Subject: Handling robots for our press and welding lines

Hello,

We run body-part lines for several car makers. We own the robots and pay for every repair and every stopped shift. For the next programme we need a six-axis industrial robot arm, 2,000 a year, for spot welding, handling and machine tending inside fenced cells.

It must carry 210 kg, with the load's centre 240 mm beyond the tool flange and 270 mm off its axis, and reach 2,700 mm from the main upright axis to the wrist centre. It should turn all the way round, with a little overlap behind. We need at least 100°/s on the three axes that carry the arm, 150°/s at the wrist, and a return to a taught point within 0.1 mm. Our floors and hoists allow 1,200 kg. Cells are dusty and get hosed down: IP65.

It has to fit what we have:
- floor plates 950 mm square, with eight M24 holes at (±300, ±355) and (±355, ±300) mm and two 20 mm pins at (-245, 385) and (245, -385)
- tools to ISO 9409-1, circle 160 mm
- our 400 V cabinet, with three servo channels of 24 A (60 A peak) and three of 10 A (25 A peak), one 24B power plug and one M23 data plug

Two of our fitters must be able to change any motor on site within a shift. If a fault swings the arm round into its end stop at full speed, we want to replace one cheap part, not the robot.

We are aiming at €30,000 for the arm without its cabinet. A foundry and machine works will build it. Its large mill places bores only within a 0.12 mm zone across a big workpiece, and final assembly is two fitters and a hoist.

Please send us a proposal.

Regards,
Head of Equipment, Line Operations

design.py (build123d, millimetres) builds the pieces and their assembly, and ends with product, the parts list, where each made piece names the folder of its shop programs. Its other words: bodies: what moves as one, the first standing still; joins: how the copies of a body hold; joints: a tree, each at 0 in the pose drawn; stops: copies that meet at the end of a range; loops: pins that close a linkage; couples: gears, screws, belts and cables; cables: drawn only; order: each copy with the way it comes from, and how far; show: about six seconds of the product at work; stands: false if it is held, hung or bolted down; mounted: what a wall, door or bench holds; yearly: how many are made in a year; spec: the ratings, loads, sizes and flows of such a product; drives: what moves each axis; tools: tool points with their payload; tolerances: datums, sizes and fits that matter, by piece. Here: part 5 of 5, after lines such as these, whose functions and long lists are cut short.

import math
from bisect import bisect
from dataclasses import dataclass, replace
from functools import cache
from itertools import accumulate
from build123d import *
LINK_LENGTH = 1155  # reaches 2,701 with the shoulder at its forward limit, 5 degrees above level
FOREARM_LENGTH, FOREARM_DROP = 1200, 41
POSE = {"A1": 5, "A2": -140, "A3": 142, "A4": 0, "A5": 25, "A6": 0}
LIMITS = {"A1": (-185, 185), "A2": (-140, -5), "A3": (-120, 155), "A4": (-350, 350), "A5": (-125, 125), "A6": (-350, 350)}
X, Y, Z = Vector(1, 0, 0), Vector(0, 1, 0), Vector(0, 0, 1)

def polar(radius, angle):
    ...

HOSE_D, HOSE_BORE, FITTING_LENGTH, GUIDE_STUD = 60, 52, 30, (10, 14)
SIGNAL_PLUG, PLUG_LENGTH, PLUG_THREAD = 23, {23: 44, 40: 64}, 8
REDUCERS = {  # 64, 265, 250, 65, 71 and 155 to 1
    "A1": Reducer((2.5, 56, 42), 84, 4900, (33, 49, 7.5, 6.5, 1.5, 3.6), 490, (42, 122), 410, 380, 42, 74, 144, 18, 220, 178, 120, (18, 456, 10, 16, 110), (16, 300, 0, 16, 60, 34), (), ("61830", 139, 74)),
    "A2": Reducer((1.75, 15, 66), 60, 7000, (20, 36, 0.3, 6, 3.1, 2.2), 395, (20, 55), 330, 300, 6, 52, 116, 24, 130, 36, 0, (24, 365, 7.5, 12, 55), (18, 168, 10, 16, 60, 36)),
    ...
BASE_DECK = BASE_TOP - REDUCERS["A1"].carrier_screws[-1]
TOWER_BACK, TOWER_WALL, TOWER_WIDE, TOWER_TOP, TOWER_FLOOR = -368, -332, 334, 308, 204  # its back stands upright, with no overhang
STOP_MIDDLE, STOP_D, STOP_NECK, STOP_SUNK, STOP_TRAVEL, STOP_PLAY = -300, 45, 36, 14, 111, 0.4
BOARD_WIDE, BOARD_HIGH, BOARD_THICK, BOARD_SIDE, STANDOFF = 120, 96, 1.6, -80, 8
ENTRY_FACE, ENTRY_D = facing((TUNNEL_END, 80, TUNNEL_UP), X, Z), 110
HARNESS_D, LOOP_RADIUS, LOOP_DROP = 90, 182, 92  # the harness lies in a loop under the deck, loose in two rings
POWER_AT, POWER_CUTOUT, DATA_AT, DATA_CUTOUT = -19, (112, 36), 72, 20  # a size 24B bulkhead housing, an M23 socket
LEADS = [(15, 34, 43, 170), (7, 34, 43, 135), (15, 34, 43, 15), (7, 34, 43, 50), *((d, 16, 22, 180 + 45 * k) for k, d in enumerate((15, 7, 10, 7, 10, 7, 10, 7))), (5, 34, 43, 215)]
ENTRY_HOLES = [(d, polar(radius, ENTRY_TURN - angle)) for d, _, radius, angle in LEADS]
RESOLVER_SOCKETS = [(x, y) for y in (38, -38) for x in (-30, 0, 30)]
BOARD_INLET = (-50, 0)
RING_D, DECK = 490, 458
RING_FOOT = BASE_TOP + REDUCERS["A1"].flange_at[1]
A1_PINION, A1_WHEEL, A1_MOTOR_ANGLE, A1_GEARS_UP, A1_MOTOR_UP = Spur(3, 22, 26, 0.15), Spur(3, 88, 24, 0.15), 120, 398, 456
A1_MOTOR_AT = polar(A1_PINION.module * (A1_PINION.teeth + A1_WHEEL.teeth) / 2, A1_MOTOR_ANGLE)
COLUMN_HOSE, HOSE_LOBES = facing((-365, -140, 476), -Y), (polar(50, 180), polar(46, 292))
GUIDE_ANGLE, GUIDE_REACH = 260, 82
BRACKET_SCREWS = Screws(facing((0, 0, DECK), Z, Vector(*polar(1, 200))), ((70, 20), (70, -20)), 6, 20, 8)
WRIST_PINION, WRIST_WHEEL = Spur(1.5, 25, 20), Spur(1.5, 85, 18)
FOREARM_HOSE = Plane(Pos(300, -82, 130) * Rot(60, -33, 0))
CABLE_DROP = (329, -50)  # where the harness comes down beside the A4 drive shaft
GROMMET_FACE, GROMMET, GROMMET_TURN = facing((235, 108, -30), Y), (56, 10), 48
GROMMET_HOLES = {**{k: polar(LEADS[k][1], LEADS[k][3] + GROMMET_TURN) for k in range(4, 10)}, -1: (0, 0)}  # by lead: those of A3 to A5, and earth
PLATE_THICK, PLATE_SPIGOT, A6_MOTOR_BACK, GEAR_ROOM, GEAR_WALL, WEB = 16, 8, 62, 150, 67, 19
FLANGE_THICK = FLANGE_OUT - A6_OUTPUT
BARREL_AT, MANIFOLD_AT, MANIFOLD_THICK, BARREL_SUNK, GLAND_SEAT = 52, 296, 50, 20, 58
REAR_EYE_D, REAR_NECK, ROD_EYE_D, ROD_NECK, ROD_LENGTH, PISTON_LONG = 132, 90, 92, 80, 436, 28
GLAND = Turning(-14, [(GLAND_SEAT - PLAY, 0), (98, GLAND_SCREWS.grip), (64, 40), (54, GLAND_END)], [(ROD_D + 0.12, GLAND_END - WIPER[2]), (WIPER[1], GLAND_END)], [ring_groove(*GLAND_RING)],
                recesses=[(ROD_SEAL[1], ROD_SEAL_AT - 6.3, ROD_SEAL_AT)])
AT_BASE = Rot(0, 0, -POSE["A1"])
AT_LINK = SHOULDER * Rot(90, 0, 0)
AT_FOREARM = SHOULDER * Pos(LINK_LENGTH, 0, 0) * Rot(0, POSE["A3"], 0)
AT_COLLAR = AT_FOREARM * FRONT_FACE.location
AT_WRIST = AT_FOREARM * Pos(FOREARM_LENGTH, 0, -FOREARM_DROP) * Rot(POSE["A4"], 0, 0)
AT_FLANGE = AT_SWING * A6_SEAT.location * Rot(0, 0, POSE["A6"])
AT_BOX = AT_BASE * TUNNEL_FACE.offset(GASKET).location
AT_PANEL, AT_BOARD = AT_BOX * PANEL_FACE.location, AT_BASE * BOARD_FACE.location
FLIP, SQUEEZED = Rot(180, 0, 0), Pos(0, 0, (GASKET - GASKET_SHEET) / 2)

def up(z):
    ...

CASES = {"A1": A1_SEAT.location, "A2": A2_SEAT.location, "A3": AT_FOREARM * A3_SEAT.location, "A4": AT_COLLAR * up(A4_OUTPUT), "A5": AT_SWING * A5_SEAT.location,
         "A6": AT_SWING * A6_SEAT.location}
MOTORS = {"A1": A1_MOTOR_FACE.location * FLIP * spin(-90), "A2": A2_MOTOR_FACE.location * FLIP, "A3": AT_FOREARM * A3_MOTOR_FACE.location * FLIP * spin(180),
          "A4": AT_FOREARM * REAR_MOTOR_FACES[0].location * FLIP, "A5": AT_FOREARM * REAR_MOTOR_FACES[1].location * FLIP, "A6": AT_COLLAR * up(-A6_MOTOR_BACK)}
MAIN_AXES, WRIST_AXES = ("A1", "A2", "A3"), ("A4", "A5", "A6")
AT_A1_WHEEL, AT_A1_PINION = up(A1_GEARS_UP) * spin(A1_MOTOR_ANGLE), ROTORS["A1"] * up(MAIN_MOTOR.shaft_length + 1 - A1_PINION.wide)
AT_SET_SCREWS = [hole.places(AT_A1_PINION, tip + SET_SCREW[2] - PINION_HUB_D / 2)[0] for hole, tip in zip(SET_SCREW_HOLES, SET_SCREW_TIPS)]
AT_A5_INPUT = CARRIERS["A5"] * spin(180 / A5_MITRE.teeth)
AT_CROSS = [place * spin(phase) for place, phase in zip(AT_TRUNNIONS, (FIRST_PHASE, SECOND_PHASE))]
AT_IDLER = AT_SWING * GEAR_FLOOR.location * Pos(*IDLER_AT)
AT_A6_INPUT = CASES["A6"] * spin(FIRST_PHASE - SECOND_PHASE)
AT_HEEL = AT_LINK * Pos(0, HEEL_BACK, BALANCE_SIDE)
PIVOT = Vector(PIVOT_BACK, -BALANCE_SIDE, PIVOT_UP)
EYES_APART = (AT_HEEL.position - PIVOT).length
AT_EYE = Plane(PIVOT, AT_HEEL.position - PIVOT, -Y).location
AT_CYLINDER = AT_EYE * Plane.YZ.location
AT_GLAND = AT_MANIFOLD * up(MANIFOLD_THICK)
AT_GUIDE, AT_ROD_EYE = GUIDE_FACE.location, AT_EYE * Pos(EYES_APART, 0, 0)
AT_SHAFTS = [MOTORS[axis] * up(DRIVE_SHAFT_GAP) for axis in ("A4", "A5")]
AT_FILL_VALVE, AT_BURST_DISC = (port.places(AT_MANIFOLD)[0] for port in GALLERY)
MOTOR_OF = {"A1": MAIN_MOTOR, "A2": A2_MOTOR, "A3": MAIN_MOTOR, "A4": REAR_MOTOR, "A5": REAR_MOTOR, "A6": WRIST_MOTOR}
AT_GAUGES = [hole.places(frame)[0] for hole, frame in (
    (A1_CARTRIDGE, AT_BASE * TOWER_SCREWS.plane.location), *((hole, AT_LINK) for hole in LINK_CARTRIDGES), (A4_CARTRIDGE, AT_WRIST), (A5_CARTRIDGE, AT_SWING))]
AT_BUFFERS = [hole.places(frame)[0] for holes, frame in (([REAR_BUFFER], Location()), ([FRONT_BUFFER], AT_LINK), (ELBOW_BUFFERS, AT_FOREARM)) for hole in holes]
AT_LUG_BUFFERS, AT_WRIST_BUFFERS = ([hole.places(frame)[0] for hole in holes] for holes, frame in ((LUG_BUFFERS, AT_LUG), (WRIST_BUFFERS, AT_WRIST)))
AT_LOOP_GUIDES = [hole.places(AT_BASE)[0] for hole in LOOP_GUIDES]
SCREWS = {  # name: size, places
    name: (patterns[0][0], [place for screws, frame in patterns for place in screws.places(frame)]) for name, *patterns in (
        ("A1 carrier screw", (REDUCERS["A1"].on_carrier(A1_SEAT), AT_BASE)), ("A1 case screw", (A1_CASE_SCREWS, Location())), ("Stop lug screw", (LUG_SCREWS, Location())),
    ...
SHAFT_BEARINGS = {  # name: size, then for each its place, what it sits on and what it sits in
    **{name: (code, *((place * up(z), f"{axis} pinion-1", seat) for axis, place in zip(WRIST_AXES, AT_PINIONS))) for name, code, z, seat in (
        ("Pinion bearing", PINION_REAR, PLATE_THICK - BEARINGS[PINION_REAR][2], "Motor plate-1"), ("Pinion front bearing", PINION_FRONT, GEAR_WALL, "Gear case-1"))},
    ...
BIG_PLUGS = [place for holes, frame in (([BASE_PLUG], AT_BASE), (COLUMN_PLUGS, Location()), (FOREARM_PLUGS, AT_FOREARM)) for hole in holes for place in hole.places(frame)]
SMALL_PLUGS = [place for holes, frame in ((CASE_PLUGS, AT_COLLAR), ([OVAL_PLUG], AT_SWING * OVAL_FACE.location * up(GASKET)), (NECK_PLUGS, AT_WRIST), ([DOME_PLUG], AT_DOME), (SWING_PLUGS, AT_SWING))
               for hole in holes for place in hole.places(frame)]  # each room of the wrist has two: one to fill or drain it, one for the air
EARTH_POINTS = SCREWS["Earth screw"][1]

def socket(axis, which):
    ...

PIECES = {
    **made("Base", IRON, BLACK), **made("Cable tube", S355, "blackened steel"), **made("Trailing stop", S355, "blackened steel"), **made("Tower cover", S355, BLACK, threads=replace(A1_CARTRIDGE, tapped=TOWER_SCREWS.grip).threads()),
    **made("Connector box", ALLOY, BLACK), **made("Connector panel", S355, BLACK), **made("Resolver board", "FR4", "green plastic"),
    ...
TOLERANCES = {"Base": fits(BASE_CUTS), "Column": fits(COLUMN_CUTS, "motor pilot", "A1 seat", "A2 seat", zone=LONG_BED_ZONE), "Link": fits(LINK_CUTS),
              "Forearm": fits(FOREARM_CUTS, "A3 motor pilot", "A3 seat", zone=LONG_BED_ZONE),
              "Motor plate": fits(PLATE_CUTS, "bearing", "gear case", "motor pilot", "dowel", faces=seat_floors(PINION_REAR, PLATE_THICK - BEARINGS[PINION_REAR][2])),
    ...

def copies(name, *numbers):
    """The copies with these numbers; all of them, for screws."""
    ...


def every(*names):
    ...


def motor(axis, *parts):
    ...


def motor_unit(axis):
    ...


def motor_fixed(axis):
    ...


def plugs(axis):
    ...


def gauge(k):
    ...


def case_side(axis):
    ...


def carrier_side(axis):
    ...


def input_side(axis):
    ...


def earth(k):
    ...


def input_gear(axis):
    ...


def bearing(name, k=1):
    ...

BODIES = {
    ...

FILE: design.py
    "column": every("Column", *case_side("A1"), "A1 O-ring", "A1 case screw", "Stop lug", "Stop lug screw", "Cable tube seal", *case_side("A2"), "A2 O-ring", "A2 case screw", *motor_fixed("A1"),
                    *motor_fixed("A2"), "Stop buffer-1", *copies("A1 buffer", 1, 2), "Hose guide", "Hose fitting-1", *copies("Fitting screw", 1, 2, 3, 4), *copies("Oil plug", 2, 3, 4), "Pivot pin", "Pivot screw",
                    "A1 motor O-ring", "Input seal-1", *earth(2), "Notch plate", "Notch plate screw", "Notch stud-1", "Harness bracket", "Bracket screw", "Harness clamp"),
    "link": every("Link", *carrier_side("A2"), "A2 carrier screw", *carrier_side("A3"), "A3 carrier screw", "Stop buffer-2", *gauge(2), *gauge(3), "Heel pin", "Heel screw", *earth(3),
                  "Elbow cover", *copies("Cover spacer", 1, 2, 3), "Elbow cover screw"),
    "forearm": every("Forearm", *case_side("A3"), "A3 O-ring", "A3 case screw", "Input seal-2", *(c for a in ("A3", *WRIST_AXES) for c in motor_fixed(a)), *copies("Stop buffer", 3, 4), "Grommet",
                     "Hose fitting-2", *copies("Fitting screw", 5, 6, 7, 8), *copies("Oil plug", 5, 6), "Motor plate", "Motor plate screw", "Dowel", "Gear case", *copies("Pinion seal", 1, 2), *copies("Wave spring", 1, 2),
                     *copies("Small oil plug", 1, 2), *case_side("A4"), "A4 O-ring", "A4 case screw", "Wrist screw", *copies("Notch stud", 2, 3), "A6 motor O-ring", "Input snap ring", *earth(4)),
    "wrist": every("Wrist neck", *carrier_side("A4"), "A4 carrier screw", "Nose cap", "Nose cap screw", *carrier_side("A5"), "A5 carrier screw", "Trunnion", "Trunnion screw", *copies("A5 buffer", 1, 2),
                   "Neck O-ring", "Nose cap O-ring", "A5 carrier O-ring", "Trunnion O-ring", "Tube snap ring", *copies("Neck seal", 1, 2), "Cross shaft seal", *copies("Small oil plug", 5, 6), *gauge(4)),
    "swing": every("Swing housing", *case_side("A5"), "A5 O-ring", "A5 case screw", "Dome cover", "Trunnion seal", "Bearing sleeve", "Bearing sleeve screw", "Idler pin", "Idler washer", "Cross shim-5",
                   "Idler screw", "Cover gasket", "Oval cover", "Oval cover screw", *case_side("A6"), "A6 O-ring", "A6 case screw", "Dome O-ring", "Dome screw", "Support snap ring",
                   *copies("Small oil plug", 3, 4, 7, 8, 9, 10), *gauge(5)),
    "flange": every("Tool flange", *carrier_side("A6"), "A6 carrier screw", "Dowel-2"),
    "cylinder": every("Cylinder eye", "Cylinder barrel", "Manifold", "Gland", "Gland O-ring", "Rod seal", "Gland screw", *copies("Accumulator", 1, 2), "Pressure gauge",
                      "Rod wiper", "Fill valve", "Burst disc", "Breather", "Eye snap ring-1"),
    "rod": every("Piston rod", "Piston", "Piston seal", "Piston guide ring", "Rod O-ring", "Rod eye", "Eye snap ring-2"),
    "A1 rotor": every(*motor("A1", "rotor"), "A1 pinion", *copies("Pinion set screw", 1, 2)), "A1 input": every(*input_side("A1"), "A1 centre gear"),
    "A2 rotor": every(*motor("A2", "rotor"), *input_gear("A2")), "A3 rotor": every(*motor("A3", "rotor"), *input_gear("A3")),
    "A4 rotor": every(*motor("A4", "rotor"), "Drive shaft-1", *copies("Shaft hub", 1, 2), "A4 pinion"), "A4 input": every(*input_side("A4"), "A4 wheel", "Wheel key-1"),
    "A5 rotor": every(*motor("A5", "rotor"), "Drive shaft-2", *copies("Shaft hub", 3, 4), "A5 pinion"),
    "A5 tube": every("A5 tube", "A5 wheel", "Wheel key-2", "Bevel key-1", "A5 bevel gear-1", "Bevel shim-1", "Bevel circlip-1", "Steady bush", "A6 shaft seal"),
    "A5 input": every(*input_side("A5"), "A5 bevel gear-2", "Bevel shim-2", "Bevel key-2", "Bevel circlip-2"),
    "A6 rotor": every(*motor("A6", "rotor"), "A6 coupling", "Coupling shim", "A6 shaft", *copies("Small key", 1, 2), "A6 bevel gear-1", "Gear circlip-3"),
    "first cross shaft": every("Cross shaft-1", *copies("Small key", 3, 4), "A6 bevel gear-2", "Transfer gear-1", *copies("Gear circlip", 1, 4), *copies("Cross shim", 1, 2)), "idler": ["Idler gear-1"],
    "second cross shaft": every("Cross shaft-2", *copies("Small key", 5, 6), "A6 bevel gear-3", "Transfer gear-2", *copies("Gear circlip", 2, 5), *copies("Cross shim", 3, 4)),
    "A6 input": every(*input_side("A6"), "A6 bevel gear-4", "Gear circlip-6")}
RING_SEATS = [(ring, seat) for name, (_, *fitted) in SHAFT_BEARINGS.items() for k, (_, *seats) in enumerate(fitted, 1) for ring, seat in zip(bearing(name, k), seats)]
BODIES = {name: members + [ring for ring, seat in RING_SEATS if seat in members] for name, members in BODIES.items()}
SLIDING_RINGS = [*copies("Balance bearing inner ring", 1, 2), *copies("Pinion bearing outer ring", 1, 2), *copies("Pinion front bearing outer ring", 1, 2), "Tube rear bearing outer ring-1"]
PRESSED = [
    *(pair for pair in RING_SEATS if pair[0] not in SLIDING_RINGS), ("Cable tube", "Base"), ("Cable tube seal", "Column"), ("Input seal-1", "Column"), ("Input seal-2", "Forearm"),
    ("Neck seal-1", "A4 reducer carrier"), ("Neck seal-2", "Wrist neck"), ("A6 shaft seal", "A5 tube"), ("Cross shaft seal", "Trunnion"),
    ("Grommet", "Forearm"), ("Cable entry plate", "Base"), ("Steady bush", "A5 tube"), ("Harness clamp", "Harness bracket"), ("Tube grommet", "Cable tube"), ("Dowel-2", "Tool flange"),
    *((f"Gauge bush-{k}", f"Gauge cartridge-{k}") for k in range(1, len(AT_GAUGES) + 1)),
    ("Pinion seal-1", "Motor plate"), ("Pinion seal-2", "Motor plate"), ("Dowel", "Gear case"), ("Trunnion seal", "Swing housing"), ("Rod wiper", "Gland"), ("Piston seal", "Piston"),
    ("A1 centre gear", "A1 reducer input"), ("A4 wheel", "A4 reducer input"), ("A5 wheel", "A5 tube"), ("A5 bevel gear-1", "A5 tube"), ("A5 bevel gear-2", "A5 reducer input"), ("A6 coupling", "A6 shaft"),
    ("A6 bevel gear-1", "A6 shaft"), ("A6 bevel gear-2", "Cross shaft-1"), ("A6 bevel gear-3", "Cross shaft-2"),
    ("Transfer gear-1", "Cross shaft-1"), ("Transfer gear-2", "Cross shaft-2")]
JOINS = [*([*every(*pair), "press"] for pair in PRESSED), ["Cylinder barrel-1", "Cylinder eye-1", "weld"], ["Manifold-1", "Cylinder barrel-1", "weld"],
         *([f"Shaft hub-{k}", f"Drive shaft-{(k + 1) // 2}", "glue"] for k in (1, 2, 3, 4))]


# ---- Joints and drives
def way(place, direction=Z):
    return (place * Pos(direction)).position - place.position


def hinge(name, on, moves, place, direction=Z):
    limits = {"range": [end - POSE[name] for end in LIMITS[name]]} if name in LIMITS else {}
    return {"name": name, "type": "hinge", "on": on, "moves": moves, "at": place.position, "axis": way(place, direction), **limits}


def shaft_joint(name, on, place):
    return hinge(name, on, name, place)


def couple(follows, drive, ratio, *between, **more):
    return {"follows": follows, "drive": drive, "ratio": ratio, "between": every(*between), **more}


def reducer_couple(axis, follows, sign=1):
    return couple(follows, axis, sign * REDUCERS[axis].ratio, f"{axis} reducer input", f"{axis} eccentric shaft", unit=True)

JOINTS = [
    hinge("A1", "base", "column", up(RING_FOOT)), hinge("A2", "column", "link", CASES["A2"], -Z), hinge("A3", "link", "forearm", CASES["A3"], -Z),
    hinge("A4", "forearm", "wrist", CASES["A4"]), hinge("A5", "wrist", "swing", AT_WRIST, Y), hinge("A6", "swing", "flange", CASES["A6"]),
    {"name": "trailing stop", "type": "slide", "on": "base", "moves": "trailing stop", "at": (AT_BASE * Pos(STOP_MIDDLE, 0, TOWER_FLOOR)).position, "axis": way(AT_BASE, Y),
     "range": [-STOP_TRAVEL, STOP_TRAVEL], "holds_by": "load"},
    shaft_joint("cylinder", "column", AT_EYE),
    {"name": "rod", "type": "slide", "on": "cylinder", "moves": "rod", "at": AT_GLAND.position, "axis": way(AT_CYLINDER),
     "range": [end + ROD_LENGTH + ROD_NECK - EYES_APART for end in (BARREL_AT + PISTON_LONG, MANIFOLD_AT + MANIFOLD_THICK + GLAND.start)]},
    shaft_joint("A1 input", "column", AT_A1_WHEEL), shaft_joint("A1 rotor", "column", MOTORS["A1"] * FLIP), shaft_joint("A2 rotor", "column", MOTORS["A2"] * FLIP),
    shaft_joint("A3 rotor", "forearm", MOTORS["A3"]), shaft_joint("A4 input", "forearm", AT_COLLAR * up(GEAR_WALL)), shaft_joint("A4 rotor", "forearm", MOTORS["A4"]),
    shaft_joint("A5 input", "swing", AT_A5_INPUT), shaft_joint("A5 tube", "forearm", AT_COLLAR * up(PLATE_THICK)), shaft_joint("A5 rotor", "forearm", MOTORS["A5"]),
    shaft_joint("A6 input", "swing", AT_A6_INPUT), shaft_joint("second cross shaft", "swing", AT_CROSS[1]), shaft_joint("idler", "swing", AT_IDLER),
    shaft_joint("first cross shaft", "swing", AT_CROSS[0]), shaft_joint("A6 rotor", "forearm", MOTORS["A6"])]
A1_STAGE, WRIST_STAGE = A1_WHEEL.teeth / A1_PINION.teeth, WRIST_WHEEL.teeth / WRIST_PINION.teeth
# The bevel pairs ride on the wrist, so the controller adds A4 to the turn of the A5 tube, and A4 and A5 to that of the A6 shaft; the couples leave that out
COUPLES = [
    reducer_couple("A1", "A1 input", -1), couple("A1 rotor", "A1 input", -A1_STAGE, "A1 pinion", "A1 centre gear"), reducer_couple("A2", "A2 rotor"), reducer_couple("A3", "A3 rotor"),
    reducer_couple("A4", "A4 input"), couple("A4 rotor", "A4 input", -WRIST_STAGE, "A4 pinion", "A4 wheel"),
    reducer_couple("A5", "A5 input", -1), couple("A5 tube", "A5 input", 1 / REDUCERS["A5"].ratio - 1, "A5 bevel gear-1", "A5 bevel gear-2"),
    couple("A5 rotor", "A5 tube", -WRIST_STAGE, "A5 pinion", "A5 wheel"),
    reducer_couple("A6", "A6 input"), couple("second cross shaft", "A6 input", -1, "A6 bevel gear-3", "A6 bevel gear-4"), couple("idler", "second cross shaft", -1, "Idler gear", "Transfer gear-2"),
    couple("first cross shaft", "idler", -1, "Transfer gear-1", "Idler gear"), couple("A6 rotor", "first cross shaft", 1, "A6 bevel gear-1", "A6 bevel gear-2")]
# The worst holding torques, with the rated load at its centre: A2 5,200 (11,000 less 5,800 from the counterbalance), A3 4,980, A4 and A5 1,170, A6 560 N m.
# Each rating is the lesser of the reducer's and of what the motor gives through it at 90%.
# The A6 motor turns with A4 as well as with A5
DRIVES = [{"joint": axis, "by": motor(axis, "stator", "rotor"), "rated": rated, "peak": peak, "speed": speed, "brake": True, **coupled} for axis, rated, peak, speed, coupled in (
    ("A1", 4900, 12000, 123, {}), ("A2", 6400, 16000, 115, {}), ("A3", 6000, 15000, 112, {}),
    ("A4", 1600, 4000, 179, {}), ("A5", 1600, 4000, 172, {"with": "A4"}), ("A6", 900, 2200, 219, {"with": "A5"}))]


# ---- Order of assembly
def put(names, direction=None, travel=None):
    names = [names] if isinstance(names, str) else names
    step = {"put": [copy for name in names for copy in ([name] if name[0] == "@" else every(name))]}
    return {**step, "from": direction, "travel": travel} if travel else step


def lead_in(names, *moves, **more):
    return {"put": names, "path": list(moves), **more}


def group(name, *steps):
    return {"group": name, "steps": list(steps)}


def screw_in(name, names=None):
    size, places = SCREWS[name]
    names = names or copies(name)
    return put(names, way(places[int(names[0].rpartition("-")[2]) - 1]), size.length + 2)


def fit_reducer(axis, travel, *gear):
    """The reducer gets its O-ring and the gear on its input on the bench, then goes into its seat. The suns of A2 and A3 come with the motors."""
    sun = input_side(axis) * (axis not in ("A2", "A3"))
    out = way(CASES[axis]) * (-1 if REDUCERS[axis].bolted_through else 1)
    return [group(f"{axis} reducer", put([*case_side(axis), *carrier_side(axis), *sun]), put(f"{axis} O-ring", -out, 130), *gear),
            put(f"@{axis} reducer", out * math.copysign(1, travel), abs(travel))]


def fit_motor(axis, travel, *pinion):
    out, bolts = -way(MOTORS[axis]), motor(axis, "screw")
    unit = [group(f"{axis} motor", put(motor_unit(axis)), *pinion), put(f"@{axis} motor", out, travel)] if pinion else [put(motor_unit(axis), out, travel)]
    return [*unit, screw_in(bolts[0].rpartition("-")[0], bolts), put(plugs(axis), way(socket(axis, 0)), 20)]


def fit_cross_shaft(k, holder, *seal):
    out, side = way(AT_CROSS[k - 1]), way(AT_CROSS[k - 1], X)
    return [group(f"cross shaft {k}", put(holder), *stack(seal, out), put(f"Cross shaft-{k}", out, 100), put(bearing("Cross bearing", 2 * k - 1), -out, 40), put(bearing("Cross bearing", 2 * k), out, 40),
                  put(f"Cross shim-{2 * k - 1}", -out, 30), put(f"Cross shim-{2 * k}", out, 30), put(copies("Small key", 2 * k + 1, 2 * k + 2), side, 10),
                  *stack([f"A6 bevel gear-{k + 1}", f"Gear circlip-{k + 3}"], -out)),
            put(f"@cross shaft {k}", out, 110), screw_in(f"{holder} screw")]


def fit_pinion(k):
    name = f"{WRIST_AXES[k - 1]} pinion"
    return [group(f"{name} shaft", put(name), put(bearing("Pinion bearing", k), -AHEAD, 80), put(bearing("Pinion front bearing", k), AHEAD, 20)), put(f"@{name} shaft", -AHEAD, 90)]


def stack(names, direction, travel=30):
    return [put(name, direction, travel) for name in names]


def fit_drive_shaft(k):
    ahead = way(AT_SHAFTS[k - 1])
    return [group(f"drive shaft {k}", put(f"Drive shaft-{k}"), put(f"Shaft hub-{2 * k - 1}", -ahead, 40), put(f"Shaft hub-{2 * k}", ahead, 40)), put(f"@drive shaft {k}", -ahead, 980)]


def fit_gauge(k):
    (cartridge, *inside), out = gauge(k), way(AT_GAUGES[k - 1])
    return [group(f"gauge {k}", put(cartridge), *stack(inside, out)), put(f"@gauge {k}", out, 50)]


def fit_plugs(*numbers):
    return fit_each("Small oil plug", numbers, [SMALL_PLUGS[k - 1] for k in numbers], 16)


def fit_each(name, numbers, places, travel=30):
    return [put(f"{name}-{k}", way(place), travel) for k, place in zip(numbers, places)]


AHEAD, ABOVE, FAR, TOOLWARD, BOXWARD, RODWARD = way(AT_COLLAR), way(AT_FOREARM), way(AT_WRIST, Y), way(AT_FLANGE), way(AT_BOX), way(AT_CYLINDER)
OVER_DECK = Vector(A1_MOTOR_AT) / 2
ORDER = [
    put("Base"), put("Oil plug-1", -Z, 20), group("cable tube", put("Cable tube"), put("Cable tube O-ring", -Z, 30)), put("@cable tube", Z, 60), put("Tube grommet", -Z, 30), put("Base O-ring", Z, 260),
    group("column", put("Column"), put("Cable tube seal", -Z, 120), *fit_reducer("A1", 120, put("A1 centre gear", Z, 50)), screw_in("A1 case screw"), put("Stop lug", -Z, 60), screw_in("Stop lug screw"),
          *fit_each("A1 buffer", (1, 2), AT_LUG_BUFFERS, 20), put("Notch plate", -Z, 50), screw_in("Notch plate screw")),
    put("@column", Z, 260), screw_in("A1 carrier screw"), *fit_each("Harness guide", (1, 2), AT_LOOP_GUIDES, 20),
    lead_in(["Trailing stop-1"], Z * 30, way(AT_BASE, -Y) * 300), lead_in(["Tower cover-1"], Z * 22, way(AT_BASE, -X) * 150),
    screw_in("Tower screw"), *fit_gauge(1),
    put(copies("Board standoff", 1, 2, 3, 4, 5), BOXWARD, 20), put("Resolver board", BOXWARD, 20), screw_in("Board screw"), *stack([*earth(1), "Cable entry plate", "Box gasket"], BOXWARD),
    put("Connector box", BOXWARD, 60), screw_in("Box screw"), *stack([*earth(5), "Panel gasket", "Connector panel"], BOXWARD), screw_in("Panel screw"),
    put(["Motor power socket", "Data socket"], BOXWARD, 30), screw_in("Socket screw"),
    lead_in(["Harness bracket-1"], Z * 20, OVER_DECK, Z * 400), screw_in("Bracket screw"), lead_in(["Harness clamp-1"], Z * 20, OVER_DECK, Z * 400),
    *stack([*earth(2), "A1 motor O-ring"], Z), *fit_motor("A1", 480, put("A1 pinion", -Z, 60), *fit_each("Pinion set screw", (1, 2), AT_SET_SCREWS, 16)),
    put("Input seal-1", -Y, 160), *fit_reducer("A2", 220), screw_in("A2 case screw"), *fit_motor("A2", 90, *stack(input_gear("A2"), -Y, 70)),
    *fit_each("Oil plug", (2, 3, 4), BIG_PLUGS[1:]), put("Stop buffer-1", Z, 20), put("Hose guide", way(AT_GUIDE), 20),
    put("Hose fitting-1", -Y, 30), screw_in("Fitting screw", copies("Fitting screw", 1, 2, 3, 4)),
    put("Notch stud-1", -Y, 20), put("Link", -Y, 250), put(copies("A2 carrier screw"), -Y, 380),
    *fit_each("Stop buffer", (2,), AT_BUFFERS[1:], 20), *fit_gauge(2), *fit_gauge(3),
    group("forearm", put("Forearm"), put("Input seal-2", -Y, 160), put("Notch stud-2", -Y, 20), *fit_reducer("A3", 220), screw_in("A3 case screw"), *stack(earth(4), Y),
          *fit_motor("A3", 160, *stack(input_gear("A3"), -Y, 80)), *fit_each("Oil plug", (5, 6), BIG_PLUGS[4:]),
          *fit_each("Stop buffer", (3, 4), AT_BUFFERS[2:], 20), put("Grommet", Y, 30),
          put("Hose fitting-2", way(AT_FOREARM * FOREARM_HOSE.location), 30), screw_in("Fitting screw", copies("Fitting screw", 5, 6, 7, 8))),
    put("@forearm", Y, 80), screw_in("A3 carrier screw"), *stack([*earth(3), copies("Cover spacer", 1, 2, 3)], -Y), put("Elbow cover", -Y, 120), screw_in("Elbow cover screw"),
    group("wrist", put("Wrist neck"), *stack(["Neck seal-2", bearing("Tube front bearing"), "Tube snap ring"], AHEAD, 170),
          group("tube", put("A5 tube"), *stack(["A6 shaft seal", "Steady bush"], AHEAD)), put("@tube", -AHEAD, 230),
          put("Neck O-ring", -AHEAD, 220), *fit_reducer("A4", -220, *stack(["Notch stud-3", "Neck seal-1"], AHEAD)), screw_in("A4 carrier screw"), *fit_gauge(4), *fit_plugs(5, 6),
          *fit_each("A5 buffer", (1, 2), AT_WRIST_BUFFERS),
          group("gear case", put("Gear case"), *stack([bearing("A4 input bearing"), "Input snap ring", copies("Wave spring", 1, 2), "Dowel"], -AHEAD, 70),
                *fit_plugs(1, 2)),
          put("@gear case", -AHEAD, 140), screw_in("A4 case screw"), *(lead_in([f"Wheel key-{k}"], ABOVE * -5, AHEAD * -70) for k in (1, 2)),
          put("A4 wheel", -AHEAD, 120), put("A5 wheel", -AHEAD, 100), put(bearing("Tube rear bearing"), -AHEAD, 30), *fit_pinion(1), *fit_pinion(2),
          group("motor plate", put("Motor plate"), put(copies("Pinion seal", 1, 2), AHEAD, 40)),
          put("@motor plate", -AHEAD, 90), screw_in("Motor plate screw"),
          put("Bevel shim-1", AHEAD, 120), lead_in(["Bevel key-1"], ABOVE * -5, AHEAD * 120), *stack(["A5 bevel gear-1", "Bevel circlip-1"], AHEAD, 120),
          group("inner shaft", put("A6 shaft"), put("Small key-2", ABOVE, 10), *stack(["A6 bevel gear-1", "Gear circlip-3"], AHEAD, 80), put(bearing("Nose bearing"), AHEAD, 20)),
          put("@inner shaft", AHEAD, 520), group("nose cap", put("Nose cap"), put("Nose cap O-ring", -AHEAD, 30)), put("@nose cap", AHEAD, 30), screw_in("Nose cap screw"),
          lead_in(["Small key-1"], ABOVE * 5, AHEAD * -70), *stack(["A6 coupling", "Coupling shim", "A6 motor O-ring"], -AHEAD, 80), *fit_motor("A6", 60)),
    put("@wrist", AHEAD, 360), screw_in("Wrist screw"), *fit_drive_shaft(1), *fit_drive_shaft(2), *fit_motor("A4", 60), *fit_motor("A5", 60),
    put("A5 carrier O-ring", -FAR, 20), put("Trunnion O-ring", FAR, 20), put("Swing housing", TOOLWARD, 220),
    *fit_reducer("A5", 110, put("Bevel shim-2", FAR, 40), lead_in(["Bevel key-2"], way(AT_A5_INPUT, X) * 5, FAR * 40), *stack(["A5 bevel gear-2", "Bevel circlip-2"], FAR, 40)), screw_in("A5 carrier screw"),
    *fit_cross_shaft(1, "Trunnion", "Cross shaft seal"), put("Trunnion seal", FAR, 60), put(bearing("A5 support bearing"), FAR, 50), put("Support snap ring", FAR, 40),
    screw_in("A5 case screw"),  # once both bearings have brought the housing into line
    *stack(["Dome O-ring", "Dome cover"], -FAR, 40), screw_in("Dome screw"), *fit_gauge(5),
    *fit_reducer("A6", 70, *stack(["A6 bevel gear-4", "Gear circlip-6"], -TOOLWARD)), screw_in("A6 case screw"), *fit_cross_shaft(2, "Bearing sleeve"),
    put("Idler pin", FAR, 40), group("idler", put("Idler gear"), put(bearing("Idler bearing", 1), -FAR, 20), *stack(["Cross shim-5", bearing("Idler bearing", 2)], FAR)), put("@idler", FAR, 40),
    put("Idler washer", FAR, 20), screw_in("Idler screw"), put(copies("Transfer gear", 1, 2), FAR, 40), put(copies("Gear circlip", 1, 2), FAR, 20),
    put("Cover gasket", FAR, 20), put("Oval cover", FAR, 20), screw_in("Oval cover screw"), *fit_plugs(3, 4, 7, 8, 9, 10),
    group("tool flange", put("Tool flange"), put("Dowel-2", -TOOLWARD, 20)), put("@tool flange", TOOLWARD, 30), screw_in("A6 carrier screw"),
    group("counterbalance", put("Cylinder eye"), put("Cylinder barrel", RODWARD, 60), put("Manifold", RODWARD, 40), put(bearing("Balance bearing", 1), -Y, 60),
          group("piston", put("Piston rod"), *stack(["Rod O-ring", "Piston", "Piston guide ring", "Piston seal"], -RODWARD, 40)), put("@piston", RODWARD, 260),
          group("gland", put("Gland"), *stack(["Rod seal", "Gland O-ring"], -RODWARD), put("Rod wiper", RODWARD, 20)), put("@gland", RODWARD, 320), screw_in("Gland screw"),
          put("Rod eye", RODWARD, 40), put(bearing("Balance bearing", 2), -Y, 60), put(copies("Eye snap ring", 1, 2), -Y, 20), put(copies("Accumulator", 1, 2), -RODWARD, 16),
          put("Pressure gauge", Y, 20), put("Fill valve", way(AT_FILL_VALVE), 20), put("Burst disc", way(AT_BURST_DISC), 20), put("Breather", way(AT_EYE, -Y), 20)),
    lead_in(["@counterbalance"], Y * -250, turn={"at": PIVOT, "axis": Y, "angle": 10}), put(["Pivot pin", "Heel pin"], -Y, 150), screw_in("Pivot screw"), screw_in("Heel screw")]


# ---- Cables: a way is a list of stations (body, point, heading), from the base outward
def stations(body_name, frame, *rows):
    return [(body_name, (frame * Pos(point)).position, way(frame, Vector(heading).normalized())) for point, heading in rows]


def beside(route, spot):
    """The way of one cable of a bundle, at that spot of its section; the section doesn't twist."""
    side, out = X, []
    for body_name, point, heading in route:
        side = (side - heading * side.dot(heading)) if not out else side - (heading + out[-1][2]) * (side.dot(heading) / (1 + heading.dot(out[-1][2])))
        out.append((body_name, Plane(point, side, heading).from_local_coords(spot), heading))
    return out


def backward(route):
    return [(body_name, point, -heading) for body_name, point, heading in route[::-1]]


def cable(d, route, finish="black rubber"):
    return {"d": d, "finish": finish, "through": [[body_name, [round(v, 1) for v in point], [round(v, 3) for v in heading]] for body_name, point, heading in route]}


def plug_end(axis, which):
    return stations("column" if axis in MAIN_AXES[:2] else "forearm", socket(axis, which), ((0, 0, PLUG_LENGTH[MOTOR_OF[axis].plugs[which]]), -Z))


# Between entry plate and clamp the harness is free for 1.7 m, so a full swing of A1 twists no lead more than 130 degrees a metre, and the loop gives the length that this takes up.
UNDER_BASE = [*stations("base", AT_BASE, ((255, 84, 114), (-1, 0.12, -0.22)), ((125, 135, 98), (-1, 0.7, 0))),
              *(station for place in AT_LOOP_GUIDES for station in stations("base", place, ((0, 0, LOOP_DROP), -Y))),
              *stations("base", AT_BASE, ((15, -215, 76), X), ((122, -118, 64), Y), ((62, -28, 88), (-0.75, 0.45, 0.48)), ((0, 0, BASE_DECK - 4), Z))]
TUBE_MOUTH = stations("column", Location(), ((0, 0, DECK - 2), Z), ((0, 0, DECK + BRACKET_SCREWS.grip + 5), Z))
IN_COLUMN = stations("column", Location(), ((-95, -18, 560), (-1, -0.1, 0)), ((-270, 0, 524), (-1, 0, -0.35)), ((-365, -80, 476), -Y))
HOSE = [*stations("column", COLUMN_HOSE.location, ((0, 0, 11), Z), ((0, 0, FITTING_LENGTH), Z)),
        *stations("column", Location(), ((-380, -286, 416), (0.4, -0.9, -0.75))), *stations("column", AT_GUIDE, ((0, 0, GUIDE_REACH), -Y)),
        *stations("column", Location(), ((270, -345, 425), (0.85, 0.08, 0.5))),
        *stations("link", AT_LINK, ((-20, 0, 272), (0.9, -0.45, -0.1)), ((260, -30, 270), X), ((760, 0, 272), (1, 0, -0.08)), ((LINK_LENGTH - 90, 5, 288), (0.88, 0, 0.47))),
        *stations("forearm", AT_FOREARM, ((45, -335, 105), (0.55, 0, 0.83))),
        *stations("forearm", AT_FOREARM * FOREARM_HOSE.location, ((0, 0, FITTING_LENGTH), -Z), ((0, 0, 11), -Z))]
IN_FOREARM = [*stations("forearm", AT_FOREARM * FOREARM_HOSE.location, ((0, 0, -16), -Z)), *stations("forearm", AT_FOREARM, *(((*CABLE_DROP, z), -Z) for z in (72, 22)))]
TO_GROMMET = stations("forearm", AT_FOREARM, ((285, -1, -40), (-1, 1, 0)))
TO_REAR = stations("forearm", AT_FOREARM, ((170, 180, -110), (-0.7, 0, -0.7)), ((0, 160, -165), -X), ((-110, 155, -150), (-1, -0.1, 0.35)))
COIL_RADIUS, COIL_PITCH = 50, 24  # the A6 leads lie in two turns between the guards: their plugs go on and off with the wrist drawn right out of the forearm
BRANCHES = {  # for the power and the resolver cable
    "A1": [stations("column", Location(), ((-85, 6 + y, 640), (-0.4, 0, 1)), ((-128 - y, 44 + y / 2, 730 + 2.5 * y), (-1, 0.8, 0))) for y in (14, 0)],
    "A2": [stations("column", Location(), ((48, 100, 540 + z), Y), ((90, 300, 530 + z), (0.6, 1, 0)), ((270, 450 - 3 * z, 545 + z), X)) for z in (0, 16)],
    "A3": [stations("forearm", AT_FOREARM, ((120, y, -96), (-1, 0.45, -0.25))) for y in (340, 300)],
    "A6": [stations("forearm", AT_FOREARM * Pos(x, 0, -FOREARM_DROP), *(((COIL_PITCH * a / 360, *polar(-COIL_RADIUS, a)), (COIL_PITCH / math.tau, *polar(COIL_RADIUS, a - 90))) for a in range(0, 720, 90)))
           for x in (345, 333)]}


def rising(k, trunk=()):
    """The way of the harness's lead k from the entry plate through A1, and on along the trunk."""
    _, radius, _, angle = LEADS[k]
    entry = stations("base", AT_BASE * ENTRY_FACE.location, *(((*ENTRY_HOLES[k][1], z), -Z) for z in (6, -16)))
    below = beside(backward(UNDER_BASE), polar(radius, -angle))
    return [*entry, *backward(below), *beside([*TUBE_MOUTH, *trunk], polar(radius, angle))]


def through_grommet(k):
    return stations("forearm", AT_FOREARM * GROMMET_FACE.location, *(((*GROMMET_HOLES[k], z), Z) for z in (-16, 8) if k in GROMMET_HOLES))


def motor_cable(start, axis, which):
    k = 2 * list(MOTORS).index(axis) + which
    trunk = [] if axis in MAIN_AXES[:2] else [*IN_COLUMN, *HOSE, *IN_FOREARM, *TO_GROMMET * (axis != "A6")]
    behind = beside([through_grommet(-1)[-1], *TO_REAR], GROMMET_HOLES[k])[1:] if axis in ("A4", "A5") else []
    return cable(LEADS[k][0], [*start, *rising(k, trunk), *through_grommet(k), *behind, *BRANCHES.get(axis, ([], []))[which], *plug_end(axis, which)])


def earth_tag(k, heading):
    return stations(("base", "column", "link", "forearm")[k - 1], EARTH_POINTS[k - 1], ((0, -9 * heading.Z, 0), heading))


def from_panel(x, y=0):
    return stations("base", AT_PANEL, ((x, y, -16), -Z))


def from_board(x, y):
    return stations("base", AT_BOARD, ((x, y, BOARD_THICK), Z), ((x + 52, 0.8 * y, 50 - x / 3), X))


def from_link_tag(high):
    """Out between two screw heads, under the elbow cover."""
    return stations("link", EARTH_POINTS[2], ((-9, 0, high), -X), ((-60, 0, high + 8), -X))


EARTH_WAYS = [  # the lead leaves the hose for the link's tag by a branch that isn't drawn
    [*from_panel(POWER_AT + 51), *earth_tag(1, -Z)],
    [*from_panel(POWER_AT - 16, -13), *stations("base", EARTH_POINTS[4], ((34, -14, -30), -X), ((11, 0, -2), Z))],
    [*earth_tag(1, Z), *stations("base", AT_BOX, ((28, -52, 30), (1, 0.5, 0))), *rising(-1), *stations("column", Location(), ((-120, -4, 535), (-1, 0.4, 0))), *earth_tag(2, -Z)],
    [*earth_tag(2, Z), *stations("column", Location(), ((-270, 40, 524), (-1, -0.7, -0.2))), IN_COLUMN[-1], *HOSE[:-4], *backward(from_link_tag(2))],
    [*from_link_tag(7), *stations("link", EARTH_POINTS[2], ((-88, 0, 40), Z)), *HOSE[-4:], *IN_FOREARM, *TO_GROMMET, *through_grommet(-1),
     *stations("forearm", AT_FOREARM, ((172, 160, -20), -X), ((112, 100, -9), -Y)), *earth_tag(4, -Z)]]
CABLES = [
    cable(HOSE_D, HOSE),
    *(motor_cable(from_panel(POWER_AT + 16 * k - 40), axis, 0) for k, axis in enumerate(MOTORS)),
    *(motor_cable(from_board(*spot), axis, 1) for spot, axis in zip(RESOLVER_SOCKETS, MOTORS)),
    cable(8, from_panel(DATA_AT) + stations("base", AT_BOARD, ((60, -10, 85), -X), ((*BOARD_INLET, BOARD_THICK), -Z)), "grey plastic"),
    *(cable(LEADS[-1][0], route, "green plastic") for route in EARTH_WAYS)]


def move(seconds, **axes):
    return {"move": {axis: angle - POSE[axis] for axis, angle in axes.items()}, "seconds": seconds}


product = {
    "name": "Six-axis industrial robot arm, 210 kg at 2700 mm",
    "yearly": 2000,
    "pieces": PIECES,
    "bodies": BODIES,
    "joins": JOINS,
    "joints": JOINTS,
    "loops": [{"between": ["rod", "link"], "at": AT_HEEL.position, "axis": Y}],
    "couples": COUPLES,
    "stops": [{"joint": "trailing stop", "at": end, "between": ["Trailing stop-1", "Base-1"]} for end in (-STOP_TRAVEL, STOP_TRAVEL)],
    "drives": DRIVES,
    "tools": [{"on": "Tool flange-1", "at": (AT_FLANGE * up(FLANGE_THICK)).position, "payload_kg": 210}],  # its centre lies 240 further out and 270 off the axis
    # Rails, all from the cabinet, which also holds their fuses, the six drives and the two-channel stop circuit that cuts them:
    #   motor power, 3 x 400 V from a 600 V link: 24 A (60 A peak) for each of A1 to A3 on 6 mm2, 10 A (25 A peak) for each of A4 to A6 on 1.5 mm2, by the motor power socket;
    #     the windings give 1.12 and 0.9 N m/A, and at the top speeds (5,250 and 6,820 rpm) take 357 and 371 V of the 424 that the link gives
    #   brakes, 24 V, 1.2 A each on A1 to A3 and 0.8 A on A4 to A6: a pair in each motor's power cable, from the drive's brake output; they close when it is cut
    #   logic, 24 V, 0.3 A, by the data socket to the resolver board, which excites the six resolvers (7 V, 8 kHz, 50 mA each), reads them and the winding sensors, and answers on RS-485
    #   earth: 6 mm2 from the motor power socket to a screw of its own on connector box, base, column, link and forearm, and a core in each power cable
    # Each motor has its own power and resolver cable; those of A3 to A6 run in the hose from the column through the link to the forearm.
    "cables": CABLES,
    "order": ORDER,
    "show": [
        move(1.4, A1=-55, A2=-75, A3=85, A5=80), move(0.8, A2=-50, A3=85, A5=55, A6=90), move(0.8, A2=-90, A3=75, A5=60),
        move(1.6, A1=65, A4=180, A5=-80, A6=-120), move(0.8, A2=-55, A3=80, A5=-65), move(1.6, **POSE)],
    "tolerances": TOLERANCES,
    "stands": False,
    "mounted": ["Base-1"],
    "spec": {"grams": 1_070_000, "volts": 400, "ip": 65, "loads": [{"in": "Cylinder barrel-1", "bar": 250}], "mates": [["Tool flange-1", "PCD 160"]]},
}
